**Product**
A small six-axis industrial arm for sorting, assembly and dispensing. We build it; dealers sell, install and service it with a separate control cabinet. Their customers are small factories with crowded benches.

**Volume and cost**
- 200 arms a year
- Works cost below $5,500 without the cabinet

**Work**
- Payload 4 kg, with its centre of mass anywhere within 50 mm of the tool flange's centre
- Reach of at least 700 mm from the base axis to the wrist centre
- Base, shoulder and elbow at least 400 deg/s; forearm roll and wrist bend 500; flange 800
- Base rotation of at least 300 degrees in total
- Repeatability ±0.05 mm

**Size and mounting**
- At most 30 kg, so that two people can lift it
- Base within 250 x 210 mm of bench, mating plugs apart
- Arm no wider than 240 mm, so that cells can stand side by side
- Floor, wall or ceiling mounting

**Interfaces**
- Bench: four M10 bolts on a 150 mm square
- Tool: ISO 9409-1-31.5-4-M5
- Supply: 220 V servo drives in the cabinet
- On the forearm: at least three air lines for 4 mm tube and ten signal wires
- No loose cables or hoses outside the arm to catch on fixtures

**Environment and safety**
- Indoors, IP40
- Holds its pose when power fails
- Keeps its position count for at least a year without power
- Base, shoulder and elbow must be stopped if the control fails

**Service**
- Dealers' technicians change drive wear parts on site with hand tools, without disturbing the cabling

## Design

**What 4 kg at arm's length asks**

The shoulder sets the scale. I take 405 mm from shoulder to elbow and 367 mm from elbow to wrist centre, with the forearm's axis 25 mm above the elbow and the shoulder 35 mm in front of the base axis. That reaches 35 + 405 + 368 = 808 mm. At the required 700 mm the elbow is still bent about 60 degrees, well away from the straight pose where an arm loses a direction of motion.

With the load 50 mm off the flange, the payload alone puts 4 x 9.81 x 0.895 = 35 N m on the shoulder. The links, about 14 kg with their drives, bring it to an estimated 85 N m. The same sum at each axis, against what I choose below:

| Axis | Holds, N m | Motor, continuous | Rated / peak |
|---|---|---|---|
| J2 shoulder | 85 | 108 | 82 / 178 |
| J3 elbow | 29 | 33 | 33 / 73 |
| J4 roll | 5 | 14 | 14 / 34 |
| J5 bend | 5 | 7 | 7 / 18 |
| J6 flange | 2 | 4 | 3.5 / 8.3 |

J1 carries no weight on a floor or ceiling. On a wall, with the arm stretched out sideways, it holds about 94 N m. It has 82 N m rated and 178 peak.

**Gears without backlash, motors beside them**

Planetary gears are cheaper, but 3 arc minutes of play at the shoulder is 0.7 mm at the flange. Every axis therefore gets a strain-wave reducer: 80:1 at J1 and J2, 50:1 elsewhere. The J2 motor's continuous torque is 600 W / 314 rad/s x 81 x 0.7 = 108 N m. (The ratio is 81 because the gear's housing turns with the arm.) At 460 deg/s that motor runs at 6,210 rpm, under its 6,500 limit.

J1 has J2's gear because of the wall. A 50:1 gear, rated 51 N m, would keep the stretched arm within 33 degrees of plumb. A 600 W motor would be 18 mm longer and ask for a taller pedestal, so J1 keeps 400 W, and pulleys of 33 and 28 teeth bring its ratio to 94. Raising the 94 N m then takes 94 / (94 x 0.7) = 1.42 N m at the motor. Holding it takes 1.00 and lowering it 0.70, as friction helps there. In equal shares that heats the motor like a steady 1.08 N m, and it bears 1.27. At 410 deg/s it runs at 6,440 rpm.

A motor in line with the J2 gear doesn't fit. The shoulder drum is 142 mm wide and the gear takes 55, which leaves 87 for a 124 mm motor. Outside the cheek, the motor would end 208 mm from the middle, where I have 120. So each motor lies off its gear's axis and drives it through a toothed belt. J2's 9 mm belt works hardest, at 178 / (81 x 0.7) / 0.0231 = 136 N of the 150 it bears.

An arm hung on one side of its shoulder would be simpler, but then one gear's rollers take every sideways load. I use forks. The turret's two cheeks hold the upper arm's drum, and the upper arm's two prongs hold the elbow. The gear sits on one side and a ball bearing on a hollow stub on the other. J2's hub passes its 178 N m peak into the cheek through two 4 mm dowels on an 86 mm circle: 2.1 kN each, 165 MPa in shear.

J1's motor can't stand under its gear, because the cables need the middle. It stands upright in a bulge behind the pedestal.

**A wrist without a cable**

A 78 mm motor in line behind the flange would put the load 200 mm from the bend axis. That is 7.8 N m, more than J5's 7. Both 50 W wrist motors therefore sit in the forearm, with one belt down each prong. The near belt drives J5's gear. The far one drives a mitre pair on the bend axis, and through it J6's gear. No cable crosses J5 or J6. The price is that bending J5 also turns J6's input, which the controller has to correct.

**Fifteen lines through the joints**

Ten motor cables, a twelve-core user cable and four air tubes pass J1. They rise through a 24.5 mm sleeve in its gear. Those that go further enter drum and elbow through the hollow stubs, and the last nine pass J4 in a 16 mm sleeve. Clamps or ties hold the harness on both sides of J1 to J4, so that between them the lines only twist. The belts of J2, J3 and J5 lie on the right, and the cables on the left. Two round plugs and four air fittings sit on a plate at the pedestal's side.

**Making two hundred a year**

The cost aim decides the links. The pedestal milled from solid would start as a block of about 18 kg, most of it chips. I sand-cast the pedestal, turret, upper arm, elbow, forearm and wrist in A356, harden them to T6, then machine the seats. Casting asks for 1.3 degrees of draft, 2 mm of stock on machined faces and walls of at least 4.5 mm. Stress doesn't set those walls: counting only its front and back walls, the upper arm has a section modulus of about 80 x 4.5 x 85 = 30,600 mm³, so J2's peak gives 6 MPa.

The covers are curved, and moulds wouldn't pay at this volume. They are sintered PA12 with 2 mm walls, painted. Hubs, stubs and pulleys are turned from 7075. Shafts, quills and the tool flange are 42CrMo4. Motor plates are laser-cut and milled, with slots that give up to 3 mm of travel for fitting and tensioning the belts. Motors, reducers, bearings, belts and mitre gears are bought.

**Stopping and waking up**

Every motor has a spring-applied brake and an absolute encoder. Two lithium cells feed the encoders' backup line through diodes, so one can be changed while the other holds the count. They have a plate of their own.

J1 ends at ±170.5 degrees, where a sleeved steel pin in the turret meets a block in the pedestal. The sleeve takes a slow overrun. At full speed the 12 mm root bends over at 12³/6 x 900 MPa = 260 N m, and the pin is renewed. J2 meets rubber buffers, and J3 has a sleeved pin.

**Building it, and opening it again**

The J1 gear goes into the pedestal first, then its motor from below. The turret is bolted down through an opening in its saddle, which a lid then closes. The upper arm is lowered between the cheeks and pinned by hub and stub; the elbow follows in the same way. The forearm goes onto J4's output, and the wrist, built on the bench, slides into its fork. The harness is drawn in last from the base, plugs first. The axes are zeroed with pins, a key and a gauge, then the covers close.

**Check against the brief**

- Payload: met at J3 to J6. J2 holds 85 N m against a gear rated 82 for its full life. The gear may carry a mean of 113, but constant full stretch leaves (82 / 85)³ = 90% of that life. A larger gear wouldn't enter the 122 mm drum, so the buyer must say whether this is enough.
- Reach: met, 808 mm.
- Speeds: met by gearing, 410, 460, 520, 560, 560 and 900 deg/s; under full load, to be tested.
- Base rotation: met, 340 degrees. Beyond ±135 the shoulder must not fold past -138, or the arm meets the motor's bulge. The elbow must also stay above -60 while the forearm is rolled.
- Repeatability: to be tested.
- Mass: met, about 26 kg.
- Base: met, 223 x 185 mm over bulge and receptacles.
- Width: met, 210 mm over the upper arm's covers.
- Mounting: met on floor and ceiling, open on a wall. There J1 carries up to 94 N m on a gear rated 82 for its full life. The gear may carry a mean of 113, but constant work at full sideways stretch leaves it (82 / 94)³ = 66% of that life. Acceleration adds to the motor's 1.08 N m, so its heat in fast cycles there is to be tested; too much would call for the 600 W motor. The shorter life is the buyer's to judge as well.
- Bench and tool faces, 220 V supply: met, 11 mm holes on a 150 mm square, four M5 on a 31.5 mm circle, 220 V motors.
- Forearm services: met, four air lines and twelve wires, all inside the arm.
- IP40: the gaps at J1 and J4 are 0.8 mm, under the 1 mm test wire; the whole arm is to be tested.
- Power failure: a brake on every axis; holding is to be tested. J2's brake needs 85 / 81 = 1.05 N m, still to be specified. Position count: met for about 500 days without power, 2 x 1.2 Ah / 0.2 mA.
- Stops: fitted on all three axes; full-speed impact to be tested. At J2 the payload alone brings ½ x 4 x (0.895 x 8.03)² = 103 J, over 17 kN in 6 mm of rubber. That needs thicker buffers, or proof that castings and bearings bear it.
- Service: met for the belts of J2, J3, J5 and J6 and for the wrist's two gears, J5's together with its shaft, to which the wave generator is glued. A joint without its belt has no brake, so the arm must be propped first. Missed for the belts of J1 and J4 and the gears of J1 to J4: the harness passes through them or their housings, so it has to be drawn back. Missed too for J1's motor and brake, which leave through the floor plate, where the harness is clamped; changing the other motors is to be tried. Cables led round the joints would hang outside the arm, so the buyer must decide before release: may these parts be changed with the harness drawn back, or must the joints change?
- Cost: not costed; quotes are needed before release. The castings and the sintered covers serve it.

One risk lies in the foundry: the walls of the motor's bulge may hold shrinkage voids, so the first pedestals are X-rayed there. Near its top the bulge's back wall also thins to about 3.7 mm, and must first be thickened to 4.5.

design.py (build123d, millimetres) builds the pieces and their assembly, and ends with product, the parts list, where each made piece names the folder of its shop programs. Its other words: bodies: what moves as one, the first standing still; joins: how the copies of a body hold; joints: a tree, each at 0 in the pose drawn; couples: gears, screws, belts and cables; cables: drawn only; order: each copy with the way it comes from, and how far; show: about six seconds of the product at work; stands: false if it is held, hung or bolted down; mounted: what a wall, door or bench holds; yearly: how many are made in a year; spec: the ratings, loads, sizes and flows of such a product; drives: what moves each axis; tools: tool points with their payload. Part 1 of 4:

FILE: design.py
import math
from collections import namedtuple
from functools import cache
from itertools import accumulate

from build123d import *


# ---------------------------------------------------------------- axes
# Each link is drawn with x forward, y across and z up. The belts of J2, J3 and J5 lie on the -y side, the cables on the +y side.
SHOULDER_X, SHOULDER_Z, ARM_L, ELBOW_RISE, FORE_L, WRIST_L = 35, 315, 405, 25, 367, 72
FRONT = -90  # heading of the arm at J1 = 0
POSE = {"J1": 23, "J2": 21, "J3": -26, "J4": 0, "J5": 63, "J6": 0}
RANGE = {"J1": (-170, 170), "J2": (-145, 90), "J3": (-70, 190), "J4": (-190, 190), "J5": (-30, 210), "J6": (-360, 360)}
BASE = Location()
TURRET = Rot(0, 0, FRONT + POSE["J1"])
ARM = TURRET * Pos(SHOULDER_X, 0, SHOULDER_Z) * Rot(0, -POSE["J2"], 0)
ELBOW = ARM * Pos(0, 0, ARM_L) * Rot(0, -POSE["J3"], 0)
FORE = ELBOW * Pos(0, 0, ELBOW_RISE)
WRIST = FORE * Pos(FORE_L, 0, 0) * Rot(0, 90 - POSE["J5"], 0)


def polar(r, angle, centre=(0, 0)):
    return centre[0] + r * math.cos(math.radians(angle)), centre[1] + r * math.sin(math.radians(angle))


def arc(r, first, last, count, centre=(0, 0)):
    return [polar(r, first + (last - first) * k / (count - 1), centre) for k in range(count)]


def ring(pcd, count, first=0, centre=(0, 0)):
    return [polar(pcd / 2, first + 360 * k / count, centre) for k in range(count)]


# ---------------------------------------------------------------- skin
DRAFT, WALL, STOCK, SHELL = 1.3, 4.5, 2, 2  # castings' draft, wall and machining stock; covers' wall
LEAN = math.tan(math.radians(DRAFT))
Outline = namedtuple("Outline", "points spine")  # a side view, and the line toward which it shrinks

FOOT, FOOT_T, FOOT_R, FOOT_PITCH, FOOT_HOLE, FOOT_BOSS, FOOT_BOSS_H = 180, 12, 10, 150, 11, 21, 16
PED_H, PED_R0, PED_R1 = 165, 87, 81
BULGE = [(-2, 47, 133), (132, 43.5, 129.5), (PED_H - 1, 34, 124)]  # z, half width and back of the J1 motor's bulge
BULGE_R = 13
PAD_X, PAD_W, PAD_TOP = 83.5, 56, 131  # seat of the connector plate

JOINT_GAP = 0.8
TURRET_Z = PED_H + JOINT_GAP
SKIRT = [(TURRET_Z - 4, -81, 81, 81, 2), (178, -81, 81, 81.5, 2.03), (195, -80, 79, 82.3, 2.25),
         (220, -77, 73, 82.8, 2.55), (240, -70, 66, 83, 2.8), (262, -50, 60, 83, 3)]  # z, back, front, half width, fullness
SHOULDER, CHEEK_R, CHEEK_IN, CHEEK_OUT, CHEEK_CROWN = (SHOULDER_X, SHOULDER_Z), 61, 73, 84, 19
CHEEK = Outline(arc(CHEEK_R, -30, 160, 8, SHOULDER)
                + [(-35, 288), (-42, 248), (-43, 214), (-40, 184), (-28, 171), (-5, 168), (18, 171), (35, 181), (50, 203), (65, 231), (79, 260)], ((-3, 208), SHOULDER))
SADDLE_Z, SADDLE_X, SADDLE_SLOPE, SADDLE_R = 245, 20, 48, 13.5  # the saddle meets the skirt in an edge

DRUM_R, DRUM_HALF = 61, 71
PRONG_R, PRONG_IN, PRONG_OUT, PRONG_CROWN, PRONG_END = 44, 69, 86, 19, (-17.5, 243)
PRONG_EDGE = [(26, 252), (28, 297), (35, 343), (42, 383)] + arc(PRONG_R, 0, 180, 7, (0, ARM_L)) + [(-47, 365), (-53, 320), (-58, 277), (-58, 244)]
ARM_SIDE = Outline([(27, -5), (53, 19), (48.5, 43), (42, 72), (37, 115), (32, 160), (28, 205)] + PRONG_EDGE
                   + [(-58, 190), (-57, 140), (-55, 90), (-51, 35), (-25, -5)], ((-5, 35), (-17, 240), (0, ARM_L)))
PRONG = Outline(PRONG_EDGE + [(-55, 222), (-40, 208), (-18, 204), (4, 209), (20, 225)], (PRONG_END, (0, ARM_L)))
TRUNK = [(-12, -74, 68, 68.5, 2.4), (50, -74, 64, 68, 2.4), (110, -73, 53, 66, 2.4),
         (165, -74, 45, 65, 2.4), (195, -77, 44, 69, 2.4), (222, -84, 50, 77, 2.5), (255, -90, 58, 83, 2.6)]
TRUNK_LAND, TRUNK_COVER = 41, (70, 196)
CROTCH, CROTCH_R = (-20, ARM_L), 101  # the curved ledge inside each prong
SCOOP = [(212, 24, 40, 8, 2), (219, 20, 42, 21, 2.4), (232, 18, 44, 35, 2.8), (254, 18, 46, 53, 3), (277, 12, 50, 64, 3), (294, -12, 68, 66.5, 3), (307, -70, 110, 67, 3)]

ELBOW_R, ELBOW_HALF, ELBOW_FRONT, ELBOW_BACK_SLOPE = 51, 67, 87, 22
BOX_HALF, BOX_HIGH, BOX_R = 65, 44, 13  # half sizes of the section at the J4 seam

FORE_ROOT, TIP_R, FORE_IN, FORE_OUT, THROAT_X = ELBOW_FRONT + JOINT_GAP, 36, 31.5, 39, 299
FORE_EDGE = [(335, 38), (295, 40.5), (235, 42.5), (170, 43.4), (120, 43.6), (85, 43.6), (58, 41)]
FOREARM = Outline(arc(TIP_R, -84, 84, 7, (FORE_L, 0)) + FORE_EDGE + [(32, 18), (32, -18)] + [(x, -z) for x, z in FORE_EDGE[::-1]], ((62, 0), (FORE_L, 0)))
FORE_CROWN = (BOX_HALF - FORE_OUT, 19)  # at the root and at the tip
WRIST_R, WRIST_HALF, NOSE_X, NOSE_D = 34, 30, 34, 60


def closed(points, like=None):
    """A smooth closed wire through the points, in five lengths; like gives the spacing, so that the wires of a loft match."""
    like = like or points
    run = [0, *accumulate(math.dist(a, b) for a, b in zip(like, like[1:] + like[:1]))]
    loop, marks = [Vector(p) for p in points + points[:1]], [len(points) * k // 5 for k in range(6)]
    curve = Edge.make_spline(loop[:-1], periodic=True, parameters=run).geom_adaptor()
    length = lambda a, b, span: Edge.make_spline(loop[a:b + 1], [Vector(curve.DN(run[k], 1)) * span for k in (a, b)],
                                                 parameters=[(s - run[a]) / span for s in run[a:b + 1]], scale=False)
    return Wire([length(a, b, run[b] - run[a]) for a, b in zip(marks, marks[1:])])


def shrunk(outline, inset):
    """The outline's points, each moved toward the nearest place on its spine."""
    moved = []
    for point in map(Vector, outline.points):
        ends = [(Vector(a), Vector(b)) for a, b in zip(outline.spine, outline.spine[1:])]
        feet = [a + (b - a) * min(max((point - a).dot(b - a) / (b - a).length ** 2, 0), 1) for a, b in ends]
        way = min((foot - point for foot in feet), key=lambda v: v.length)
        moved.append(tuple(point + way.normalized() * inset)[:2])
    return moved


def rim(outline, inset, y):
    return closed([(x, y(x) if callable(y) else y, z) for x, z in shrunk(outline, inset)], outline.points)


def slab(outline, half, inset=0):
    """The side view drawn out to both sides of the parting, with draft."""
    return Solid.make_loft([rim(outline, inset, -half), rim(outline, inset - half * LEAN, 0), rim(outline, inset, half)], ruled=True)


def crown(outline, land, height, roll, wall=0, full=2.5):
    """A cover's body on the -y land: it rolls in from the rim to its crown. With wall, the room under it."""
    high = height if callable(height) else lambda x: height
    wires = []
    for t in map(math.radians, (0, 8, 22, 40, 58, 74, 85)):
        rise, inset = math.sin(t) ** (2 / full), wall + (roll - wall) * (1 - math.cos(t) ** (2 / full))
        wires.append(rim(outline, inset, lambda x: -land + bool(wall) * (1 - rise) - (high(x) - wall) * rise))
    return Solid.make_loft(wires)


def tower(rows, inset=0):
    """A body that rises through rows of (z, back, front, half width, fullness)."""
    turn = ring(2, 24)
    bow = lambda v, n: math.copysign(abs(v) ** (2 / n), v) if abs(v) > 1e-9 else 0
    return Solid.make_loft([closed([((b + f) / 2 + ((f - b) / 2 - inset) * bow(c, n), (w - inset) * bow(s, n), z) for c, s in turn], turn) for z, b, f, w, n in rows])


def block(x, y, z):
    return Solid.make_box(abs(x[1] - x[0]), abs(y[1] - y[0]), abs(z[1] - z[0]), Plane((min(x), min(y), min(z))))


def lathe(profile):
    """A profile of (diameter, z) revolved about z."""
    return Solid.revolve(Face(Wire.make_polygon([(d / 2, 0, z) for d, z in profile])), 360, Axis.Z)


NEAR, FAR = Rot(90, 0, 0), Rot(-90, 0, 0) * Rot(0, 0, 180)  # frames whose z points to -y and +y, with their y up
AHEAD, BEHIND = Rot(0, 90, 0) * Rot(0, 0, 90), Rot(0, -90, 0) * Rot(0, 0, -90)  # the same to +x and -x
UP, DOWN = Location(), Rot(180, 0, 0)


def near(place, out=0):
    return Pos(place[0], -out, place[1]) * NEAR


def far(place, out=0):
    return Pos(place[0], out, place[1]) * FAR


def on(frame, places, z=0):
    return [frame * Pos(x, y, z) for x, y in places]


def corners(x, y, centre=(0, 0)):
    return [(centre[0] + a, centre[1] + b) for a, b in ((x, y), (-x, y), (-x, -y), (x, -y))]


def rod(d, z0, z1):
    return Pos(0, 0, min(z0, z1)) * Solid.make_cylinder(d / 2, abs(z1 - z0))


def barrel(r, half, centre=(0, 0)):
    """A drum across the link, with draft."""
    return near(centre) * lathe([(0, -half), (2 * r, -half), (2 * (r + half * LEAN), 0), (2 * r, half), (0, half)])


def tablet(width, height, radius, centre=(0, 0)):
    face = Face.make_rect(width, height)
    return Pos(*centre) * face.fillet_2d(radius, face.vertices())


def cored(size, z0, z1):
    """A cored opening along z that narrows outward: round, or (width, height, corner radius)."""
    less = 2 * LEAN * (z1 - z0)
    if not isinstance(size, tuple):
        return lathe([(0, z0), (size, z0), (size - less, z1), (0, z1)])
    return Solid.make_loft([(Pos(0, 0, z) * tablet(size[0] - k, size[1] - k, size[2] - k / 2)).outer_wire() for z, k in ((z0, 0), (z1, less))], ruled=True)


def beyond(frame, half):
    """All that lies outside the drafted stock on a face which stands square to the parting; the frame's x runs across the link."""
    ridge = 0.8 * STOCK + half * LEAN
    section = Wire.make_polygon([(x, -300, z) for x, z in ((-150, ridge - 150 * LEAN), (0, ridge), (150, ridge - 150 * LEAN), (150, 120), (-150, 120))])
    return frame * Solid.extrude(Face(section), (0, 600, 0))


# ---------------------------------------------------------------- machined features
PITCH = {2: 0.4, 2.5: 0.45, 3: 0.5, 4: 0.7, 5: 0.8, 6: 1}
CLEAR = {2: 2.4, 2.5: 2.9, 3: 3.4, 4: 4.5, 5: 5.5, 6: 6.6}
LEAD_IN, SLIP, TIGHT = 0.4, 0.02, 0.03  # chamfer of every seat; what a pilot is under its bore, and a pressed piece over it
Cut = namedtuple("Cut", "kind at size depth through")


def cuts(kind, frames, size, depth, through=False):
    """Features that go down the frames' z. drill, ream, spot (flat-bottomed) and seat (bored H7) have a diameter, tap a thread size,
    round a diameter or (diameter, island), and pocket and face (width, height, corner radius)."""
    return [Cut(kind, at, size, depth, through) for at in (frames if isinstance(frames, list) else [frames])]


def core_d(cut):
    """The drill that goes before a tap or a reamer."""
    return round(cut.size - 0.2, 1) if cut.kind == "ream" else round(cut.size - (PITCH[cut.size] if cut.kind == "tap" else 0), 2)


def drilled(cut):
    """How deep a blind tapped or reamed hole is drilled."""
    return cut.depth + (0 if cut.through else 3 * PITCH[cut.size] if cut.kind == "tap" else 1.5)


def cutter(cut):
    kind, at, size, depth, through = cut
    if kind in ("pocket", "face"):
        return at * Solid.extrude(tablet(*size), (0, 0, -depth))
    if kind == "round" and isinstance(size, tuple):
        return at * lathe([(size[1], 0), (size[0], 0), (size[0], -depth), (size[1], -depth)])
    if kind == "seat":
        return at * lathe([(0, 0), (size + 2 * LEAD_IN, 0), (size, -LEAD_IN), (size, -depth), (0, -depth)])
    if kind in ("tap", "ream") and not through:
        core = core_d(cut)
        return at * lathe([(0, 0), (size, 0), (size, -depth), (core, -depth), (core, -drilled(cut)), (0, -drilled(cut))])
    return at * rod(size, 0, -depth)


def machined(blank, features, rooms=()):
    with BuildPart() as piece:
        add(blank)
        for room in rooms:
            add(room, mode=Mode.SUBTRACT)
        for kind in ("face", "pocket", "round", "seat", "spot", "drill", "ream", "tap"):
            if tools := [cutter(cut) for cut in features if cut.kind == kind]:
                add(tools, mode=Mode.SUBTRACT)
    return piece.part


Round = namedtuple("Round", "outside inside features", defaults=((), ()))  # a turned piece: profiles of (diameter, z), both with z rising


def steps(start, *rest):
    """A stepped profile: from z = start, each (diameter, z) runs on to that z."""
    points = []
    for d, z in rest:
        points += [(d, points[-1][1] if points else start), (d, z)]
    return points


def section(piece):
    """The half section of a turned piece as (radius, z), with its outer corners broken, but for those of a drilled hole."""
    inside = list(piece.inside) or [(0, piece.outside[0][1]), (0, piece.outside[-1][1])]
    loop, points = [Vector(d / 2, z) for d, z in [*piece.outside, *inside[::-1]]], []
    for k, (before, here, after) in enumerate(zip(loop[-1:] + loop, loop, loop[1:] + loop[:1])):
        a, b = before - here, after - here
        size = min(LEAD_IN, a.length / 3, b.length / 3)
        if here.X > (0 if k < len(piece.outside) else 4) and b.cross(a).Z > 0.99 * a.length * b.length and size > 0.15:
            points += [here + v.normalized() * round(size, 1) for v in (a, b)]
        else:
            points.append(here)
    return [(round(p.X, 3), round(p.Y, 3)) for p in points]


def turned(piece):
    with BuildPart() as blank:
        with BuildSketch(Plane.XZ):
            Polygon(*section(piece), align=None)
        revolve(axis=Axis.Z)
    return machined(blank.part, piece.features)


Plate = namedtuple("Plate", "outline thickness holes features", defaults=((), ()))  # cut from sheet: corners (x, y, radius), holes (x, y, d, slot length, slot angle)


def plate_face(plate):
    with BuildSketch(mode=Mode.PRIVATE) as flat:
        Polygon(*[p[:2] for p in plate.outline], align=None)
        for x, y, radius in plate.outline:
            fillet(flat.vertices().sort_by_distance((x, y, 0))[0], radius)
        for x, y, d, *slot in plate.holes:
            with Locations((x, y)):
                SlotCenterToCenter(slot[0], d, slot[1], mode=Mode.SUBTRACT) if slot else Circle(d / 2, mode=Mode.SUBTRACT)
    return flat.face()


def cut_out(face, thickness):
    with BuildPart() as blank:
        extrude(face, thickness, dir=(0, 0, 1))
    return blank.part


def sheet(plate):
    return machined(cut_out(plate_face(plate), plate.thickness), plate.features)


def oblong(x0, x1, y0, y1, radius):
    return [(x0, y0, radius), (x1, y0, radius), (x1, y1, radius), (x0, y1, radius)]


# ---------------------------------------------------------------- bought units
Gear = namedtuple("Gear", "od flange pcd screw body depth out length bore shaft out_d out_pcd out_n out_m in_d in_pcd")  # hollow strain-wave unit; its flange seats on z = 0
GEAR25 = Gear(115, 9, 102, 4, 90, 27.5, 21, 55.5, 29, 35, 76, 57, 12, 4, 42, 35.5)
GEAR20 = Gear(95, 8, 84, 3, 74, 25.5, 19, 51.5, 21, 26, 62, 46, 8, 4, 34, 27.5)
GEAR17 = Gear(84, 7, 74, 3, 64, 28.5, 20, 56.5, 19, 24, 54, 40, 12, 3, 32, 25.5)
FLANGE_SCREWS, INPUT_SCREWS, INPUT_TAP = 12, 6, 4.5
PILOT, DOWEL_L = 3.5, {2: 12, 3: 8, 4: 10}  # how far a link and a gear's output enter each other; the dowels' lengths, by their diameter
Cup = namedtuple("Cup", "od width pcd screw low pitch_d boss bore boss_pcd boss_screw shaft pin_pcd")  # strain-wave component set with a plain wave generator
CUP14, CUP11 = Cup(50, 6, 44, 3, 18.5, 35.56, 23, 11, 17, 3, 6, 18), Cup(40, 5, 35, 2.5, 17.2, 27.94, 17.5, 7, 12.5, 2, 5, 13.5)
CUP_SCREWS, CUP_BOSS, PLUG_SET, FLAT = 6, 2.5, 0.3, 0.5  # screws in each circle, the boss's thickness, the wave generator's set-back, the depth of a shaft's flat
Belt = namedtuple("Belt", "pitch width back sunk tooth groove groove_depth lip face bore key key_l screw nose plate plate_screw")  # with the sizes of its pulleys and motor plates
HTD5 = Belt(5, 9, 1.2, 0.57, ((0.6, 1.98), (1.3, 1.3), (1.4, 0)), 3.1, 2.2, 0.4, 11, 14, 5, 8, 5, 0, 5, 4)  # HTD 5M; the rounded lips of a groove clear the roots of the belt's teeth
HTD3 = Belt(3, 6, 0.8, 0.38, ((0.4, 1.1), (0.85, 0.62), (0.93, 0)), 2, 1.25, 0, 7.5, 8, 2, 5, 3, 1, 4, 3)
PULLEY_FLANGE, PULLEY_CLEAR, SHAFT_SHORT = 1, 1.5, 2.2  # a pulley's flange, its gap to the motor plate, and how far the shaft ends inside it
Servo = namedtuple("Servo", "watts frame length pilot pcd screw flange brake encoder belt")
SERVO = {w: Servo(w, 60, length, 50, 70, 5, 7, 27, 20, HTD5) for w, length in ((600, 124), (400, 106), (200, 88))}
SERVO |= {w: Servo(w, 40, length, 30, 46, 4, 6, 25, 20, HTD3) for w, length in ((100, 90), (50, 78))}
BEARING = {"6812": (60, 78, 10), "6808": (40, 52, 7), "6806": (30, 42, 7), "6803": (17, 26, 5), "626": (6, 19, 6),
           "MR148": (8, 14, 4), "MR84": (4, 8, 3), "6710": (50, 62, 6), "RB2508": (25, 41, 8)}
SEAL, CORD, GLAND_W, GLAND_D = (17, 25, 4), 1.5, 2, 1.2  # lip seal; O-rings' cord and groove
MITRE_M, MITRE_Z, MITRE_FACE, MITRE_BACK, MITRE_HUB, MITRE_BORE = 0.8, 20, 3.5, 14, 9.5, 5
WASHER, LOCK_WASHER = (2.7, 8, 0.8), (4.3, 8, 0.5)  # DIN 9021 M2.5, and DIN 6798 A M4 without its teeth
SHIM, SHIM_OD = 0.5, {5: 10, 30: 36}  # DIN 988; the thickness is chosen at assembly, from 0.1 to 1
STOP_D, STOP_TUBE = 10, (9.7, 14, 12)  # the stop pins; bore, outside and length of the polyurethane sleeves that are stretched over them
HEAD = {"ISO4762": {2: (3.8, 2, 1.5), 2.5: (4.5, 2.5, 2), 3: (5.5, 3, 2.5), 4: (7, 4, 3), 5: (8.5, 5, 4), 6: (10, 6, 5)},
        "ISO7380": {3: (5.7, 1.65, 2), 4: (7.6, 2.2, 2.5)}, "ISO10642": {3: (6.72, 1.86, 2), 5: (11.2, 3.1, 3)}}
CAP, BUTTON, SUNK = HEAD


def seat_d(bearing):
    """The bore that a bearing is pressed into: N7."""
    od = BEARING[bearing][1]
    return od - (0.015 if od > 40 else 0.01)


def input_end(gear):
    return gear.out + 1 - gear.length


def pitch_r(belt, teeth):
    return teeth * belt.pitch / (2 * math.pi)


def shaft_end(belt):
    """From the pulley's flange to the end of its shaft."""
    return PULLEY_FLANGE + belt.face - SHAFT_SHORT


def keyseat(belt, flange_z):
    """The keyseat under a pulley whose flange lies at that z (section to DIN 6885)."""
    return cuts("pocket", Pos(belt.bore / 2, 0, flange_z + shaft_end(belt) / 2) * AHEAD, (belt.key, belt.key_l, belt.key / 2 - 0.001), 0.6 * belt.key)


def end_tap(belt, flange_z):
    return cuts("tap", Pos(0, 0, flange_z + shaft_end(belt)), belt.screw, 2 * belt.screw)


def shaft_flat(d, z0, z1):
    return cuts("pocket", Pos(d / 2, 0, (z0 + z1) / 2) * AHEAD, (d + 6, abs(z1 - z0), 1.5), FLAT)


@cache
def make_screw(standard, m, length):
    d, high, key = HEAD[standard][m]
    shank = [(0, -length), (0.8 * m, -length), (m, 0.1 * m - length)]
    head = {CAP: [(m, 0), (d, 0), (d, 0.9 * high), (d - 0.2 * high, high), (0, high)], SUNK: [(m, -high), (d, 0), (0, 0)],
            BUTTON: [(m, 0), (d, 0), (d, 0.15 * high), (0.8 * d, 0.62 * high), (0.5 * d, high), (0, high)]}[standard]
    with BuildPart() as screw:
        add(lathe(shank + head))
        with BuildSketch(Plane.XY.offset(head[-1][1])):
            RegularPolygon(key / 2, 6, major_radius=False)
        extrude(amount=-0.55 * high, mode=Mode.SUBTRACT)
    return screw.part


@cache
def make_bearing_ring(name, outer):
    bore, od, width = BEARING[name]
    deep = 0.32 * (od - bore)
    land, race, edge = bore + deep, bore + 0.5 * deep, 0.3 * width
    if outer:  # with both seals, which stand back from the faces, and the balls or rollers as one band
        return turned(Round(steps(0, (od, width)), steps(0, (od - deep, 0.3), (land + 0.3, edge + 0.15), (race + 0.3, width - edge - 0.15),
                                                         (land + 0.3, width - 0.3), (od - deep, width))))
    return turned(Round(steps(0, (land, edge), (race, width - edge), (land, width)), steps(0, (bore, width))))


@cache
def make_washer(bore, od, thickness):
    """Washers, shims and cuts of tube."""
    return turned(Round(steps(0, (od, thickness)), steps(0, (bore, thickness))))


@cache
def make_dowel(d, length):
    return turned(Round([(0.8 * d, 0), (d, 0.1 * d), (d, length - 0.1 * d), (0.8 * d, length)]))


GREASE_PLUG = (4, 4)  # set screw ISO 4026


def make_grease_plug():
    m, length = GREASE_PLUG
    with BuildPart() as plug:
        add(lathe([(0, -length), (0.78 * m, -length), (m, 0.12 * m - length), (m, 0), (0, 0)]))
        with BuildSketch():
            RegularPolygon(m / 4, 6, major_radius=False)
        extrude(amount=-0.6 * m, mode=Mode.SUBTRACT)
    return plug.part


@cache
def make_o_ring(bore):
    with BuildPart() as seal:
        Torus((bore + CORD) / 2, CORD / 2)
    return seal.part


def make_lip_seal():
    bore, od, width = SEAL
    with BuildPart() as seal:
        add(lathe([(od, 0), (od, width), (bore + 1, width), (bore, 1.2), (bore + 1, 0.3), (bore + 2.4, 0.3), (bore + 2.6, width - 1), (od - 2, width - 1), (od - 2, 0)]))
    return seal.part


@cache
def make_key(belt):
    with BuildPart() as key:
        with BuildSketch(Plane.YZ.offset(belt.bore / 2 - 0.6 * belt.key)):
            SlotOverall(belt.key_l, belt.key, rotation=90)
        extrude(amount=belt.key)
    return key.part


@cache
def make_gear_housing(gear):
    with BuildPart() as case:
        add(turned(Round(steps(-gear.depth, (gear.body, 0), (gear.od, gear.flange), (gear.body, gear.out - PILOT - 0.5)),
                         steps(-gear.depth, (gear.shaft + 0.9, 2), (gear.out_d + 0.9, gear.out - PILOT - 0.5)))))
        with Locations((0, 0, gear.flange)), PolarLocations(gear.pcd / 2, FLANGE_SCREWS, 15):
            Hole(gear.screw / 2 + 0.25, gear.flange)
    return case.part


def output_taps(gear):
    return cuts("drill", on(UP, ring(gear.out_pcd, gear.out_n), gear.out), gear.out_m, 1.5 * gear.out_m)


def input_taps(gear):
    return cuts("drill", on(Pos(0, 0, input_end(gear)) * DOWN, ring(gear.in_pcd, INPUT_SCREWS)), 3, INPUT_TAP)


def output_dowel(gear):
    """On the output's face, between two screws."""
    return Pos(*polar(gear.out_pcd / 2, 180 / gear.out_n), gear.out)


@cache
def make_gear_output(gear):
    return turned(Round(steps(2.3, (gear.out_d, gear.out)), steps(2.3, (gear.shaft + 0.9, gear.out - PILOT), (gear.shaft + 5, gear.out)),
                        output_taps(gear) + cuts("drill", output_dowel(gear), gear.out_m + SLIP, 1.5 * gear.out_m)))


@cache
def make_gear_input(gear):
    low = input_end(gear)
    return turned(Round(steps(low, (gear.in_d, -gear.depth - 0.4), (gear.shaft, gear.out + 1)), steps(low, (gear.bore, gear.out + 1)), input_taps(gear)))


def make_circular_spline(cup):
    return turned(Round(steps(0, (cup.od, cup.width)), steps(0, (1.002 * cup.pitch_d, cup.width)),
                        cuts("drill", on(UP, ring(cup.pcd, CUP_SCREWS), cup.width), CLEAR[cup.screw], cup.width)))


def cup_dowels(cup):
    """Two dowels, as thick as the screws, carry the torque out of the boss."""
    return ring(cup.pin_pcd, 2, 90)


def make_flexspline(cup):
    r, t, low = 0.4965 * cup.pitch_d, 0.012 * cup.pitch_d, -cup.low
    with BuildPart() as flex:
        with BuildSketch(Plane.XZ):
            Polygon((cup.bore / 2, low), (cup.boss / 2, low), (cup.boss / 2, low + t / 2), (r - 4 * t, low + t / 2),
                    (r - t / 2, low + 4 * t), (r - t / 2, -t), (r, 0), (r, cup.width), (r - 1.5 * t, cup.width),
                    (r - 1.5 * t, low + 4.5 * t), (r - 4.5 * t, low + 1.5 * t), (cup.boss / 2, low + 1.5 * t),
                    (cup.boss / 2, low + CUP_BOSS), (cup.bore / 2, low + CUP_BOSS), align=None)
        revolve(axis=Axis.Z)
        with PolarLocations(cup.boss_pcd / 2, CUP_SCREWS):
            Hole(CLEAR[cup.boss_screw] / 2)
        with Locations(cup_dowels(cup)):
            Hole((cup.boss_screw + SLIP) / 2)
    return flex.part


def flat_bore(d, z0, z1):
    return rod(d, z0, z1) - block((d / 2 - FLAT, d), (-d, d), (z0, z1))


def make_wave_generator(cup):
    top, race = cup.width - PLUG_SET, 0.82 * cup.pitch_d
    with BuildPart() as plug:
        add(rod(0.95 * cup.pitch_d, 0, top))
        add(lathe([(race - 2, top), (race + 2, top), (race + 2, top - 1), (race - 2, top - 1)]), mode=Mode.SUBTRACT)  # gap between the races
        add(flat_bore(cup.shaft, 0, top), mode=Mode.SUBTRACT)
    return plug.part


@cache
def make_mitre_gear():
    """Apex at the origin, a gap on +x. The flanks are the involutes of the back cone's spur gear, run out to the apex."""
    radius, lean = MITRE_M * MITRE_Z / 2, math.sqrt(0.5)
    cone = radius / lean
    toe, base = 1 - MITRE_FACE / cone, cone * math.cos(math.radians(20))
    involute = lambda r: math.tan(a := math.acos(min(base / r, 1))) - a
    half_gap = lambda r: (math.pi * MITRE_M / 4 + 0.05) / cone - involute(cone) + involute(r)
    flank = [(r * math.cos(half_gap(r)) - cone, r * math.sin(half_gap(r))) for r in (cone + MITRE_M * k for k in (-1.25, -0.7, -0.25, 0.25, 0.7, 1.3))]
    spot = lambda f, h, w=0: (f * (radius + h * lean), f * w, f * (radius - h * lean))
    gap = Solid.make_loft([Wire.make_polygon([spot(f, h, w) for h, w in flank] + [spot(f, h, -w) for h, w in flank[::-1]]) for f in (toe - 0.08, 1.08)], ruled=True)
    edge = [spot(f, h * MITRE_M) for f, h in ((toe, 1), (1, 1), (1, -2))]
    with BuildPart() as gear:
        add(lathe([(0, MITRE_FRONT), (MITRE_HUB, MITRE_FRONT)] + [(2 * x, z) for x, _, z in edge] + [(MITRE_HUB, edge[-1][2]), (MITRE_HUB, MITRE_BACK), (0, MITRE_BACK)]))
        with PolarLocations(0, MITRE_Z):
            add(gap, mode=Mode.SUBTRACT)
        add(flat_bore(MITRE_BORE, 0, MITRE_BACK), mode=Mode.SUBTRACT)
    return gear.part


def servo_section(servo, z, relief):
    with BuildSketch(mode=Mode.PRIVATE) as shape:
        Rectangle(servo.frame, servo.frame)
        chamfer(shape.vertices(), relief)
    return Pos(0, 0, z) * shape.face()


def servo_rear(servo):
    return servo.brake + servo.encoder - servo.length


SERVO_CHAMFER = 0.32  # of the frame, along the case's four edges
SERVO_PLUG, SERVO_PLUGS = (16, 8, 7), {"encoder": 7.5, "power": 15.5}  # a keyed plug, slim enough to pass the sleeves; how far each lies from the motor's rear


def servo_plug(servo, kind):
    """The middle of a plug on the encoder cap; its lead leaves along x, either way."""
    return Pos(0, (servo.frame - SERVO_PLUG[1]) / 2, SERVO_PLUGS[kind] - servo.length)


@cache
def make_servo_stator(servo):
    with BuildPart() as case:
        extrude(servo_section(servo, -servo.flange, servo.frame / 16), servo.flange, dir=(0, 0, 1))
        extrude(servo_section(servo, -servo.flange, servo.frame * SERVO_CHAMFER), -servo.flange - servo_rear(servo), dir=(0, 0, -1))
        add(rod(servo.pilot - SLIP, 0, 2.5))
        add([rod(servo.belt.bore + 3.2, 3, -servo.length), rod(servo.frame / 2 + 1, -servo.flange - 2, servo_rear(servo))], mode=Mode.SUBTRACT)
        add([cutter(cut) for cut in cuts("drill", on(UP, ring(servo.pcd, 4, 45)), CLEAR[servo.screw], servo.flange)], mode=Mode.SUBTRACT)
    return case.part


@cache
def make_servo_brake(servo):
    rear = servo_rear(servo)
    with BuildPart() as brake:
        extrude(servo_section(servo, rear, servo.frame * SERVO_CHAMFER), servo.brake, dir=(0, 0, -1))
        add([rod(servo.belt.bore + 3.2, rear, rear - servo.brake), rod(0.7 * servo.frame + 1, rear - 5.9, rear - 9.1)], mode=Mode.SUBTRACT)
    return brake.part


@cache
def make_servo_encoder(servo):
    front = servo.encoder - servo.length
    with BuildPart() as cap:
        add(turned(Round(steps(-servo.length, (0.7 * servo.frame, front)))))
        with Locations([servo_plug(servo, kind) for kind in SERVO_PLUGS]):
            Box(*SERVO_PLUG)
            Box(SERVO_PLUG[0] - 4, servo.frame / 4, SERVO_PLUG[2] - 2, align=(Align.CENTER, Align.MAX, Align.CENTER))  # its socket
        add(rod(0.45 * servo.frame, front, front - 8), mode=Mode.SUBTRACT)
    return cap.part


def rotor_shape(servo):
    belt, rear, front = servo.belt, servo_rear(servo), servo.encoder - servo.length
    seat, shaft = belt.plate + PULLEY_CLEAR, belt.bore + 3
    return Round(steps(front - 6, (0.4 * servo.frame, front - 4), (shaft, rear - 9), (0.7 * servo.frame, rear - 6), (shaft, rear + 2),
                       (servo.frame / 2, -servo.flange - 4), (shaft, seat - belt.nose), (belt.bore - SLIP, seat + shaft_end(belt))),
                 (), keyseat(belt, seat) + end_tap(belt, seat))  # encoder disc, brake disc, magnets, keyed end


@cache
def make_servo_rotor(servo):
    return turned(rotor_shape(servo))


class Drive:
    """A belt from a gear's input to its motor. In frame, z runs along the motor's shaft from the belt's middle, and the motor lies toward the angle."""

    def __init__(self, frame, angle, watts, driven, driver, teeth, roll=0, flip=UP):
        self.servo, self.driven, self.driver, self.teeth, self.angle = SERVO[watts], driven, driver, teeth, angle
        self.belt = belt = self.servo.belt
        self.r1, self.r2, self.centres = pitch_r(belt, driven), pitch_r(belt, driver), teeth * belt.pitch / 3
        for _ in range(30):
            self.slant = math.asin((self.r1 - self.r2) / self.centres)
            self.run = (teeth * belt.pitch - self.r1 * (math.pi + 2 * self.slant) - self.r2 * (math.pi - 2 * self.slant)) / 2
            self.centres = self.run / math.cos(self.slant)
        self.frame, top = frame * Rot(0, 0, angle), math.pi / 2 - self.slant
        self.phase = math.degrees(top + belt.pitch / 2 / self.r1)
        self.wheel = self.frame * Rot(0, 0, self.phase) * Pos(0, 0, -belt_middle(belt))  # the driven pulley's flange
        self.hollow = self.frame * Rot(0, 0, self.phase) * flip * Pos(0, 0, -WEB - belt.face / 2)  # the same for a hollow pulley
        self.mount = frame * Pos(*polar(self.centres, angle), -belt_middle(belt) - PULLEY_CLEAR - belt.plate)  # the motor's flange
        self.case = self.mount * Rot(0, 0, roll)
        self.rotor = self.mount * Rot(0, 0, angle + math.degrees(top - (belt.pitch / 2 - self.run) % belt.pitch / self.r2))
        self.pulley = self.rotor * Pos(0, 0, belt.plate + PULLEY_CLEAR)

    def spot(self, s, h):
        """The point that lies s along the belt and h outside its pitch line."""
        a, r1, r2 = self.slant, self.r1, self.r2
        if s < self.run:
            return (r1 + h) * math.sin(a) + s * math.cos(a), (r1 + h) * math.cos(a) - s * math.sin(a)
        if (s := s - self.run) < r2 * (math.pi - 2 * a):
            return polar(r2 + h, math.degrees(math.pi / 2 - a - s / r2), (self.centres, 0))
        if (s := s - r2 * (math.pi - 2 * a)) < self.run:
            return self.centres + (r2 + h) * math.sin(a) - s * math.cos(a), -(r2 + h) * math.cos(a) - s * math.sin(a)
        return polar(r1 + h, math.degrees(a - math.pi / 2 - (s - self.run) / r1))


def belt_middle(belt):
    return PULLEY_FLANGE + belt.face / 2


def make_belt(drive):
    belt = drive.belt
    half = [(s, -belt.sunk - depth) for s, depth in belt.tooth]
    teeth = [drive.spot((k + 0.5) * belt.pitch + s, h) for k in range(drive.teeth) for s, h in [(-s, h) for s, h in half[::-1]] + half]
    a, b = drive.spot(0, belt.back), drive.spot(drive.run, belt.back)
    with BuildPart() as band:
        with BuildSketch():
            with BuildLine():
                Line(a, b)
                ThreePointArc(b, (drive.centres + drive.r2 + belt.back, 0), (b[0], -b[1]))
                Line((b[0], -b[1]), (a[0], -a[1]))
                ThreePointArc((a[0], -a[1]), (-drive.r1 - belt.back, 0), a)
            make_face()
            Polygon(*teeth[::-1], align=None, mode=Mode.SUBTRACT)
        extrude(amount=belt.width / 2, both=True)
    return band.part


# ---------------------------------------------------------------- where the gears and belts lie
ORIGIN, ELBOW_AT, WRIST_AT = (0, 0), (0, ARM_L), (FORE_L, 0)
J1_SEAT, J4_SEAT, J5_SEAT, J6_SEAT = 80, 77, 33, 36
J1_GEAR = Pos(0, 0, J1_SEAT)  # in the pedestal
J2_GEAR = near(ORIGIN, DRUM_HALF - GEAR25.out)  # in the upper arm
J3_GEAR = near(ORIGIN, ELBOW_HALF - GEAR20.out)  # in the elbow housing
J4_GEAR = Pos(J4_SEAT, 0, ELBOW_RISE) * AHEAD  # in the elbow housing
J5_GEAR = near(WRIST_AT, J5_SEAT)  # in the forearm
J6_GEAR = Pos(J6_SEAT, 0, 0) * BEHIND  # in the wrist
WEB, PULLEY_GAP, WRIST_PULLEY = 1.5, 1.5, 44.5  # a hollow pulley's web, a pulley's gap to the land, the wrist pulleys' flange
DRIVE = {
    "J1": Drive(J1_GEAR * Pos(0, 0, input_end(GEAR25) - WEB - HTD5.face / 2) * DOWN, -90, 400, 33, 28, 67, roll=-90),
    "J2": Drive(near(SHOULDER, CHEEK_OUT + PULLEY_GAP + belt_middle(HTD5)), -110.5, 600, 29, 29, 75, roll=-90),
    "J3": Drive(near(ELBOW_AT, PRONG_OUT + PULLEY_GAP + belt_middle(HTD5)), -97.5, 200, 32, 22, 89, roll=-90),
    "J4": Drive(J4_GEAR * Pos(0, 0, input_end(GEAR17) - WEB - HTD3.face / 2), 25, 100, 38, 30, 61, roll=180, flip=DOWN),
    "J5": Drive(near(WRIST_AT, WRIST_PULLEY + belt_middle(HTD3)), 182.7, 50, 30, 24, 112, roll=90),
    "J6": Drive(far(WRIST_AT, WRIST_PULLEY + belt_middle(HTD3)), -1.9, 50, 24, 30, 148, roll=90),
}


def gear_seat(frame, gear, ring_depth, pocket=0):
    """Bore, O-ring groove and bolt circle of a hollow unit, with the pocket for its flange."""
    return (cuts("round", frame * Pos(0, 0, pocket or STOCK), gear.od + 1, pocket or STOCK) + cuts("round", frame, gear.body + 2 * GLAND_W, GLAND_D)
            + cuts("seat", frame * Pos(0, 0, -GLAND_D), gear.body, ring_depth - GLAND_D)
            + cuts("tap", on(frame, ring(gear.pcd, FLANGE_SCREWS, 15)), gear.screw, ring_depth, True))


# ---------------------------------------------------------------- pulleys
def tip_d(belt, teeth):
    return round(2 * (pitch_r(belt, teeth) - belt.sunk) - 0.04, 2)


def groove_r(belt, teeth):
    """Where the round bottom of a groove has its centre."""
    return tip_d(belt, teeth) / 2 - belt.groove_depth + belt.groove / 2


def pulley_shape(belt, teeth):
    top, tip = PULLEY_FLANGE + belt.face, tip_d(belt, teeth)
    nose = [(belt.bore + 3, 0)] if belt.nose else []
    return Round(steps(-belt.nose, *nose, (round(tip + 4), PULLEY_FLANGE), (tip, top)), steps(-belt.nose, (belt.bore, top)))


def hollow_pulley_shape(belt, teeth, gear):
    top, tip = WEB + belt.face, tip_d(belt, teeth)
    return Round(steps(-1.5, (round(tip + 4), WEB), (tip, top)), steps(-1.5, (gear.in_d + SLIP, 0), (gear.bore, top)),
                 cuts("drill", on(UP, ring(gear.in_pcd, INPUT_SCREWS), top), CLEAR[3], top, True))


def keyway_depth(belt):
    return belt.bore / 2 + 0.4 * belt.key + 0.2


def pulley(belt, teeth, gear=None):
    tip = tip_d(belt, teeth) / 2
    with BuildPart() as wheel:
        add(turned(hollow_pulley_shape(belt, teeth, gear) if gear else pulley_shape(belt, teeth)))
        with BuildSketch(Plane.XY.offset(WEB if gear else PULLEY_FLANGE)) as grooves:
            if belt.lip:
                Circle(tip + belt.groove)
                Circle(tip, mode=Mode.SUBTRACT)
            with PolarLocations(groove_r(belt, teeth) + 1, teeth):
                SlotCenterToCenter(2, belt.groove)
            if belt.lip:
                fillet([v for v in grooves.vertices() if abs(math.hypot(v.X, v.Y) - tip) < 0.01], belt.lip)
        extrude(amount=belt.face, mode=Mode.SUBTRACT)
        if not gear:
            add(block((0, keyway_depth(belt)), (-belt.key / 2, belt.key / 2), (-2, 20)), mode=Mode.SUBTRACT)
    return wheel.part


PULLEYS = {"pulley_5m_22": (HTD5, 22), "pulley_5m_28": (HTD5, 28), "pulley_5m_29": (HTD5, 29), "pulley_5m_32": (HTD5, 32), "pulley_3m_24": (HTD3, 24), "pulley_3m_30": (HTD3, 30),
           "hollow_pulley_5m_33": (HTD5, 33, GEAR25), "hollow_pulley_3m_38": (HTD3, 38, GEAR17)}


def make_pulley_5m_22():
    return pulley(*PULLEYS["pulley_5m_22"])


def make_pulley_5m_28():
    return pulley(*PULLEYS["pulley_5m_28"])


def make_pulley_5m_29():
    return pulley(*PULLEYS["pulley_5m_29"])


def make_pulley_5m_32():
    return pulley(*PULLEYS["pulley_5m_32"])


def make_pulley_3m_24():
    return pulley(*PULLEYS["pulley_3m_24"])


def make_pulley_3m_30():
    return pulley(*PULLEYS["pulley_3m_30"])


def make_hollow_pulley_5m_33():
    return pulley(*PULLEYS["hollow_pulley_5m_33"])


def make_hollow_pulley_3m_38():
    return pulley(*PULLEYS["hollow_pulley_3m_38"])


RIMS = {"Wide rim": (HTD5, 54, 1.5), "Large rim": (HTD5, 38, 1.5), "Small rim": (HTD3, 25, 1)}  # belt, diameter, thickness


def rim_shape(name):
    """The disc that clamps a pulley to its shaft and keeps the belt on; z = 0 is the pulley's end."""
    belt, d, thick = RIMS[name]
    return Round(steps(-1.8, (belt.bore - 0.1, 0), (d, thick)),
                 [(CLEAR[belt.screw], -1.8), (CLEAR[belt.screw], thick - (HEAD[SUNK][belt.screw][0] - CLEAR[belt.screw]) / 2), (HEAD[SUNK][belt.screw][0], thick)])


def make_wide_rim():
    return turned(rim_shape("Wide rim"))


def make_large_rim():
    return turned(rim_shape("Large rim"))


def make_small_rim():
    return turned(rim_shape("Small rim"))


# ---------------------------------------------------------------- motor plates
SLIDE = 3  # travel, half of it to slip the belt on and half to tension it
EARS = {"J1": [(-38.5, 36), (38.5, 36), (-38.5, 47), (38.5, 47)], "J2": [(-22, 38), (22, 38), (-22, 49), (22, 49)],
        "J3": [(-6, 39), (13, 39), (-6, 50), (13, 50)], "J4": [(-30.5, 15), (11, -30)], "J5": corners(12, 27)}
EARS["J6"] = EARS["J5"]
J2_CORNER = 7.5  # of the J2 plate and its pockets, which leaves a wall at the cheek's edge
PLATE_EDGE = {"J1": [(-31, -31, 5), (31, -31, 5), (31, 29, 2), (45, 29, 4), (45, 55, 4), (31, 55, 4), (31, 43, 5),  # the notch clears the J1 gear
                     (-31, 43, 5), (-31, 55, 4), (-45, 55, 4), (-45, 29, 4), (-31, 29, 2)],
              "J2": oblong(-30.5, 30.5, -30.5, 56, J2_CORNER),
              "J3": [(-30.5, -30.5, 5), (30.5, -30.5, 5), (30.5, 30.5, 5), (20, 30.5, 2), (20, 57, 5), (-13, 57, 5), (-13, 30.5, 2), (-30.5, 30.5, 5)],
              "J4": [(-20, -20, 3), (4, -20, 2), (4, -35.5, 4), (18, -35.5, 4), (20, -20, 3), (20, 20, 3), (-37, 20, 4), (-37, 9, 4), (-20, 9, 2)],
              "J5": oblong(-21, 21, -31.5, 31.5, 3)}


def motor_plate_shape(axis):
    servo, belt = DRIVE[axis].servo, DRIVE[axis].belt
    way = {"J4": DRIVE["J4"].angle, "J5": 0}.get(axis, 90)
    return Plate(PLATE_EDGE[axis], belt.plate, [(x, y, CLEAR[belt.plate_screw], SLIDE, way) for x, y in EARS[axis]],
                 cuts("seat", Pos(0, 0, belt.plate), servo.pilot, belt.plate, True)
                 + cuts("tap", on(UP, ring(servo.pcd, 4, 45), belt.plate), servo.screw, belt.plate, True))


def make_j1_motor_plate():
    return sheet(motor_plate_shape("J1"))


def make_j2_motor_plate():
    return sheet(motor_plate_shape("J2"))


def make_j3_motor_plate():
    return sheet(motor_plate_shape("J3"))


def make_j4_motor_plate():
    return sheet(motor_plate_shape("J4"))


def make_wrist_motor_plate():
    return sheet(motor_plate_shape("J5"))


def plate_taps(axis, depth, through=False):
    return cuts("tap", on(DRIVE[axis].mount, EARS[axis]), DRIVE[axis].belt.plate_screw, depth, through)


# ---------------------------------------------------------------- hubs, quills and stubs of J2 and J3
Fork = namedtuple("Fork", "gear out land pcd count turn bearing stub_pcd stub_count stub_turn stub_bore")
FORK = {"J2": Fork(GEAR25, DRUM_HALF, CHEEK_OUT, 86, 10, 0, "6812", 74, 6, 20.5, 52), "J3": Fork(GEAR20, ELBOW_HALF, PRONG_OUT, 71, 8, 22.5, "6808", 53, 4, 45, 33)}
HUB_FLANGE, OUTPUT_GRIP, STUB_PLAY = 4, 8.6, 0.06  # the flanges' thickness; the length that an output screw clamps; what lets a stub settle in line with the gear
FLOAT, JOURNAL = 0.3, BEARING["6803"][0] + 0.01  # axial room of a bearing that only guides; the quills' hardened journal (k5)
PRONG_TOP_SCREWS = arc(FORK["J3"].pcd / 2, 0, 180, 3)  # the cover's, which pass the J3 hub


def hub_dowels(fork):
    """Two dowels between the flange's screws carry the joint's torque into the fork."""
    return ring(fork.pcd, 2, fork.turn + 180 / fork.count)


def hub_shape(axis):
    fork, gear = FORK[axis], FORK[axis].gear
    seat, top, deep = fork.land - BEARING["6803"][2], fork.land, fork.land - fork.out - OUTPUT_GRIP
    bolts, others = ring(gear.out_pcd, gear.out_n), ring(fork.pcd, fork.count, fork.turn) + PRONG_TOP_SCREWS * (axis == "J3")
    low, dowel = fork.out - PILOT + 0.5, Pos(0, 0, top - gear.out) * output_dowel(gear)
    return Round(steps(low, (gear.shaft + 5 - SLIP, fork.out), (gear.out_d - SLIP, top - HUB_FLANGE), (fork.pcd + 9, top)),
                 steps(low, (gear.shaft + 1, seat - 1 - SEAL[2]), (SEAL[1], seat - 1),
                       (BEARING["6803"][1] - 3, seat - FLOAT), (BEARING["6803"][1] + 0.01, top)),
                 cuts("spot", on(UP, bolts, top), 8, deep) + cuts("drill", on(UP, bolts, top - deep), CLEAR[4], OUTPUT_GRIP, True)
                 + cuts("drill", on(UP, others, top), CLEAR[4], HUB_FLANGE, True)
                 + cuts("ream", dowel, gear.out_m - TIGHT, top - fork.out, True) + cuts("ream", on(UP, hub_dowels(fork), top), 4 + SLIP, HUB_FLANGE, True))


def quill_face(axis):
    return FORK[axis].out - FORK[axis].gear.out + input_end(FORK[axis].gear)


def quill_shape(axis, ground=True):
    gear, face, seat = FORK[axis].gear, quill_face(axis), FORK[axis].land + PULLEY_GAP
    return Round(steps(face - HUB_FLANGE, (gear.in_d, face), (gear.bore - SLIP, face + 5),
                       (JOURNAL + (0 if ground else 0.2), seat), (HTD5.bore - SLIP, seat + shaft_end(HTD5))), (),
                 cuts("drill", on(Pos(0, 0, face - HUB_FLANGE) * DOWN, ring(gear.in_pcd, INPUT_SCREWS)), CLEAR[3], HUB_FLANGE, True)
                 + keyseat(HTD5, seat) + end_tap(HTD5, seat))


def stub_shape(axis):
    fork = FORK[axis]
    bore, _, width = BEARING[fork.bearing]
    low, top, way = fork.out - 1 - width, fork.land, fork.stub_bore
    return Round(steps(low, (bore - 0.01, low + width + FLOAT), (bore + 4 - STUB_PLAY, top - HUB_FLANGE), (fork.stub_pcd + 9, top)),
                 [(way + 3, low), (way, low + 1.5), (way, top - 2), (way + 4, top)],
                 cuts("drill", on(UP, ring(fork.stub_pcd, fork.stub_count, fork.stub_turn), top), CLEAR[4], HUB_FLANGE, True))


def fork_cuts(axis, place, inner, through):
    """The two bores of a fork, in line, with the recesses, threads and dowel holes of hub and stub."""
    fork = FORK[axis]
    floor = fork.land - HUB_FLANGE
    deep, thread = floor - inner, floor - inner if through else 8.5
    return (cuts("round", near(place, fork.land), fork.pcd + 10, HUB_FLANGE) + cuts("seat", near(place, floor), fork.gear.out_d, deep, True)
            + cuts("tap", on(near(place, floor), ring(fork.pcd, fork.count, fork.turn)), 4, thread, through)
            + cuts("ream", on(near(place, floor), hub_dowels(fork)), 4 - TIGHT, deep if through else DOWEL_L[4] - HUB_FLANGE, through)
            + cuts("round", far(place, fork.land), fork.stub_pcd + 10, HUB_FLANGE) + cuts("seat", far(place, floor), BEARING[fork.bearing][0] + 4, deep, True)
            + cuts("tap", on(far(place, floor), ring(fork.stub_pcd, fork.stub_count, fork.stub_turn)), 4, thread, through))


def make_j2_hub():
    return turned(hub_shape("J2"))


def make_j3_hub():
    return turned(hub_shape("J3"))


def make_j2_quill():
    return turned(quill_shape("J2"))


def make_j3_quill():
    return turned(quill_shape("J3"))


def make_j2_stub():
    return turned(stub_shape("J2"))


def make_j3_stub():
    return turned(stub_shape("J3"))


# cable sleeves, pressed into the output side of J1 and J4; z as in the gear
J4_GRIP = 8
SLEEVE = {"J1": (GEAR25, OUTPUT_GRIP, 27.5, 24.5, -50), "J4": (GEAR17, J4_GRIP, 18.2, 16, -55)}  # gear, grip, tube's outside and bore, its free end


def sleeve_shape(axis):
    gear, grip, od, bore, end = SLEEVE[axis]
    top = gear.out + grip
    return Round(steps(end, (od, gear.out + 2), (gear.bore + 1 + 2 * TIGHT, top), (gear.bore + 6, top + 2)),
                 [(od - 0.8, end), (bore, end + 0.6 * (od - 0.8 - bore)), (bore, top), (bore + 4, top + 2)])  # both mouths are flared


def make_j1_sleeve():
    return turned(sleeve_shape("J1"))


def make_j4_sleeve():
    return turned(sleeve_shape("J4"))


def output_seat(gear_frame, axis):
    """Where a link is bolted straight onto a gear's output: the pilot, the sleeve's seat, the screws and the dowel."""
    gear, grip = SLEEVE[axis][:2]
    frame = gear_frame * Pos(0, 0, gear.out) * DOWN
    return (cuts("seat", frame * Pos(0, 0, PILOT), gear.out_d + SLIP, PILOT) + cuts("round", frame, gear.shaft + 2, 2)
            + cuts("seat", frame * Pos(0, 0, -2), gear.bore + 1, grip - 2 + STOCK, True)
            + cuts("drill", on(frame, ring(gear.out_pcd, gear.out_n)), CLEAR[gear.out_m], grip + STOCK, True)
            + cuts("ream", gear_frame * output_dowel(gear) * DOWN, gear.out_m - TIGHT, DOWEL_L[gear.out_m] / 2))


# ---------------------------------------------------------------- wrist; z is measured from the wrist's centre
WRIST_PILOT, WRIST_PCD, WRIST_FLANGE, BEARING_FACE = 54, 60, FORE_OUT + 2.5, WRIST_HALF - 0.5

WRIST_SCREWS, TIP_SCREWS = ring(WRIST_PCD, 8, 22.5), arc(WRIST_PCD / 2, -90, 90, 3)  # the flanges' own, and the covers'
INPUT_BEARING, J5_OUT, J5_WEB, J5_SPIGOT = 39.5, J5_SEAT - CUP14.low, 5, 2.5
FLANGE_HOLES = cuts("drill", on(UP, WRIST_SCREWS, WRIST_FLANGE), CLEAR[2.5], 2.5, True)
J5_BEARING = BEARING_FACE - BEARING["6710"][2]  # a shim on the J6 stub preloads it against the 6806, so that the wrist has no end play
J5_ZERO = polar(WRIST_PCD / 2, 135)  # with the wrist straight, a 3 mm pin passes the stub and the left prong into it
J5_SLEEVE = Round(steps(J5_BEARING, (BEARING["6710"][0] - 0.01, BEARING_FACE), (WRIST_PILOT - SLIP, FORE_OUT), (WRIST_PCD + 6, WRIST_FLANGE)),
                  steps(J5_BEARING, (38, J5_SEAT), (CUP14.od + SLIP, WRIST_FLANGE)),
                  FLANGE_HOLES + cuts("drill", on(UP, TIP_SCREWS, WRIST_FLANGE), CLEAR[3], 2.5, True)
                  + cuts("tap", on(UP, ring(CUP14.pcd, CUP_SCREWS), J5_SEAT), 3, J5_SEAT - J5_BEARING, True))
J5_COVER = Round(steps(FORE_OUT, (CUP14.od, WRIST_FLANGE), (19, WRIST_PULLEY - 0.3)),
                 steps(FORE_OUT, (37, INPUT_BEARING), (seat_d("MR148"), INPUT_BEARING + BEARING["MR148"][2]), (12, WRIST_PULLEY - 0.3)),
                 cuts("drill", on(UP, ring(CUP14.pcd, CUP_SCREWS), WRIST_FLANGE), CLEAR[3], 2.5, True))
PILOT_BEARING, J5_PLUG, WRIST_END = J5_OUT + J5_SPIGOT - BEARING["MR84"][2], J5_SEAT + CUP14.width - PLUG_SET, WRIST_PULLEY + shaft_end(HTD3)
J5_SHAFT = Round(steps(PILOT_BEARING + 0.3, (BEARING["MR84"][0] - 0.01, J5_OUT + J5_SPIGOT + 0.15), (4.8, J5_SEAT - 1),
                       (CUP14.shaft - SLIP, J5_PLUG), (9.5, INPUT_BEARING), (HTD3.bore - 0.01, WRIST_END)), (),
                 shaft_flat(CUP14.shaft - SLIP, J5_SEAT - 2, J5_PLUG) + keyseat(HTD3, WRIST_PULLEY) + end_tap(HTD3, WRIST_PULLEY))
MITRE_SEAT = MITRE_BACK + SHIM  # a shim behind each mitre gear sets their mesh
J6_BEARING, CROSS_BEARING = BEARING_FACE - BEARING["6806"][2], MITRE_SEAT + 1
J6_STUB = Round(steps(CROSS_BEARING, (20, J6_BEARING), (BEARING["6806"][0] - 0.01, BEARING_FACE + SHIM), (35, FORE_IN),
                      (WRIST_PILOT - SLIP, FORE_OUT), (WRIST_PCD + 6, WRIST_FLANGE), (19, INPUT_BEARING + 4)),
                steps(CROSS_BEARING, (seat_d("MR148"), CROSS_BEARING + 4), (12, INPUT_BEARING - 0.1), (seat_d("MR148"), INPUT_BEARING + 4)),
                FLANGE_HOLES + cuts("drill", on(UP, [(-x, y) for x, y in TIP_SCREWS + [J5_ZERO]], WRIST_FLANGE), CLEAR[3], 2.5, True)
                + cuts("round", Pos(0, 0, WRIST_FLANGE), (48, 21), 7))
MITRE_FRONT, MITRE_TOE = 6.3, 6.5  # a mitre gear's front face, and its shaft's end just inside it
TOE_TAP = cuts("tap", Pos(0, 0, MITRE_TOE) * DOWN, 2.5, 5.5)
CROSS_SPACER = Round(steps(CROSS_BEARING + 4, (9.9, INPUT_BEARING)), steps(CROSS_BEARING + 4, (8.1, INPUT_BEARING)))  # takes the end screw's pull past the balls
CROSS_SHAFT = Round(steps(MITRE_TOE, (MITRE_BORE - SLIP, MITRE_SEAT), (9.5, CROSS_BEARING), (HTD3.bore - 0.01, WRIST_END)), (),
                    shaft_flat(MITRE_BORE - SLIP, MITRE_TOE - 1, MITRE_BACK) + TOE_TAP + keyseat(HTD3, WRIST_PULLEY) + end_tap(HTD3, WRIST_PULLEY))
J6_PLUG, J6_COLLAR = J6_SEAT - CUP11.width + PLUG_SET, MITRE_SEAT + 2 * BEARING["626"][2]
J6_END, KEEPERS = J6_SEAT - 0.2, on(Pos(J6_COLLAR, 0, 0) * AHEAD, ring(24.6, 2, 90))  # two washers keep the shaft's bearings in their seat
J6_SHAFT = Round(steps(MITRE_TOE, (MITRE_BORE - SLIP, MITRE_SEAT + 0.2), (BEARING["626"][0] - 0.01, J6_COLLAR), (9, J6_PLUG), (CUP11.shaft - SLIP, J6_END)), (),
                 shaft_flat(MITRE_BORE - SLIP, MITRE_TOE - 1, MITRE_BACK)
                 + shaft_flat(CUP11.shaft - SLIP, J6_PLUG, J6_END + 1) + TOE_TAP + cuts("tap", Pos(0, 0, J6_END), 2.5, 5.5))
J6_OUT, NOSE_WAIST, NOSE_JOINT, NOSE_END, NOSE_PCD, NOSE_HEADS = J6_SEAT + CUP11.low, 56, 53, 69, 49, 65.5
TOOL_BEARING = J6_OUT + 1.5
TOOL_SHOULDER = TOOL_BEARING + BEARING["RB2508"][2]
NOSE_SCREWS = ring(NOSE_PCD, 4, 45)
CRUSH = 0.2  # the gap that lets the screws clamp each ring of the tool bearing, and not the pieces beside it
J6_ZERO = Pos(0, 25, NOSE_END)  # at J6 = 0 it lies in line with the flange's pin hole, and a two-pin gauge enters both
NOSE = Round([(NOSE_D, NOSE_X), (NOSE_D, 43), (NOSE_WAIST, 46), (NOSE_WAIST, NOSE_JOINT)]
             + steps(NOSE_JOINT, (BEARING["RB2508"][1] - SLIP, TOOL_BEARING)), steps(NOSE_X, (CUP11.od + SLIP, J6_SEAT), (30, 52), (36.5, TOOL_BEARING)),
             cuts("drill", on(UP, NOSE_SCREWS, NOSE_JOINT), CLEAR[3], NOSE_JOINT - NOSE_X, True)
             + cuts("tap", on(Pos(0, 0, J6_SEAT) * DOWN, ring(CUP11.pcd, CUP_SCREWS)), CUP11.screw, 6))
NOSE_CAP = Round([(NOSE_WAIST, NOSE_JOINT + CRUSH), (NOSE_WAIST, 55), (NOSE_D, 58), (NOSE_D, NOSE_END)],
                 steps(NOSE_JOINT + CRUSH, (seat_d("RB2508"), TOOL_SHOULDER), (36.5, TOOL_SHOULDER + 1.5), (40.6, NOSE_END)),
                 cuts("spot", on(UP, NOSE_SCREWS, NOSE_END), 6, NOSE_END - NOSE_HEADS)
                 + cuts("drill", on(UP, NOSE_SCREWS, NOSE_HEADS), CLEAR[3], NOSE_HEADS - NOSE_JOINT, True) + cuts("ream", J6_ZERO, 3, 4))
TOOL_D, TOOL_PCD, TOOL_RECESS, TOOL_PLATE = 40, 31.5, 20, TOOL_SHOULDER + 2  # ISO 9409-1-31.5-4-M5
TOOL_COLLAR, RING_END = 29, J6_OUT + 6  # the shoulders on both sides of the tool bearing's inner ring; the flange ring's end inside it
TOOL_JOURNAL, TOOL_BACK = BEARING["RB2508"][0] - 0.01, Pos(0, 0, RING_END + CRUSH) * DOWN
TOOL_FLANGE = Round(steps(RING_END + CRUSH, (TOOL_JOURNAL, TOOL_SHOULDER), (TOOL_COLLAR, TOOL_PLATE), (TOOL_D - SLIP, WRIST_L)),
                    [(0, RING_END + CRUSH), (0, WRIST_L - 4), (TOOL_RECESS, WRIST_L - 4), (TOOL_RECESS, WRIST_L)],
                    cuts("tap", on(UP, ring(TOOL_PCD, 4, 45), WRIST_L), 5, WRIST_L - TOOL_SHOULDER, True)
                    + cuts("ream", Pos(0, TOOL_PCD / 2, WRIST_L), 5, WRIST_L - TOOL_SHOULDER, True) + cuts("drill", Pos(0, 0, WRIST_L - 4), 4, 2)
                    + cuts("tap", on(TOOL_BACK, ring(CUP11.boss_pcd, CUP_SCREWS)), CUP11.boss_screw, 6.5)
                    + cuts("ream", on(TOOL_BACK, cup_dowels(CUP11)), CUP11.boss_screw + SLIP, 4))
FLANGE_RING = Round(steps(J6_OUT - 2, (CUP11.bore - SLIP, J6_OUT), (TOOL_COLLAR, TOOL_BEARING), (TOOL_JOURNAL, RING_END)), (),
                    cuts("drill", on(UP, ring(CUP11.boss_pcd, CUP_SCREWS), RING_END), CLEAR[CUP11.boss_screw], RING_END - J6_OUT, True)
                    + cuts("ream", on(UP, cup_dowels(CUP11), RING_END), CUP11.boss_screw, RING_END - J6_OUT, True))  # the flexspline's seat
CLAMP_T = {CUP14: 2.5, CUP11: 1.5}  # the rings under the flexsplines' screws, which also keep the dowels in


def ring_face(cup):
    with BuildSketch(mode=Mode.PRIVATE) as flat:
        Circle(cup.boss / 2)
        Circle(cup.bore / 2 + 0.1, mode=Mode.SUBTRACT)
    return flat.face()


def ring_holes(cup):
    return cuts("drill", on(UP, ring(cup.boss_pcd, CUP_SCREWS), CLAMP_T[cup]), cup.boss_screw + 0.2, CLAMP_T[cup], True)


def make_j5_sleeve():
    return turned(J5_SLEEVE)


def make_j5_cover():
    return turned(J5_COVER)


def make_j5_shaft():
    return turned(J5_SHAFT)


def make_j6_stub():
    return turned(J6_STUB)


def make_cross_shaft():
    return turned(CROSS_SHAFT)


def make_cross_spacer():
    return turned(CROSS_SPACER)


def make_j6_shaft():
    return turned(J6_SHAFT)


def make_nose():
    return turned(NOSE)


def make_nose_cap():
    return turned(NOSE_CAP)


def make_tool_flange():
    return turned(TOOL_FLANGE)
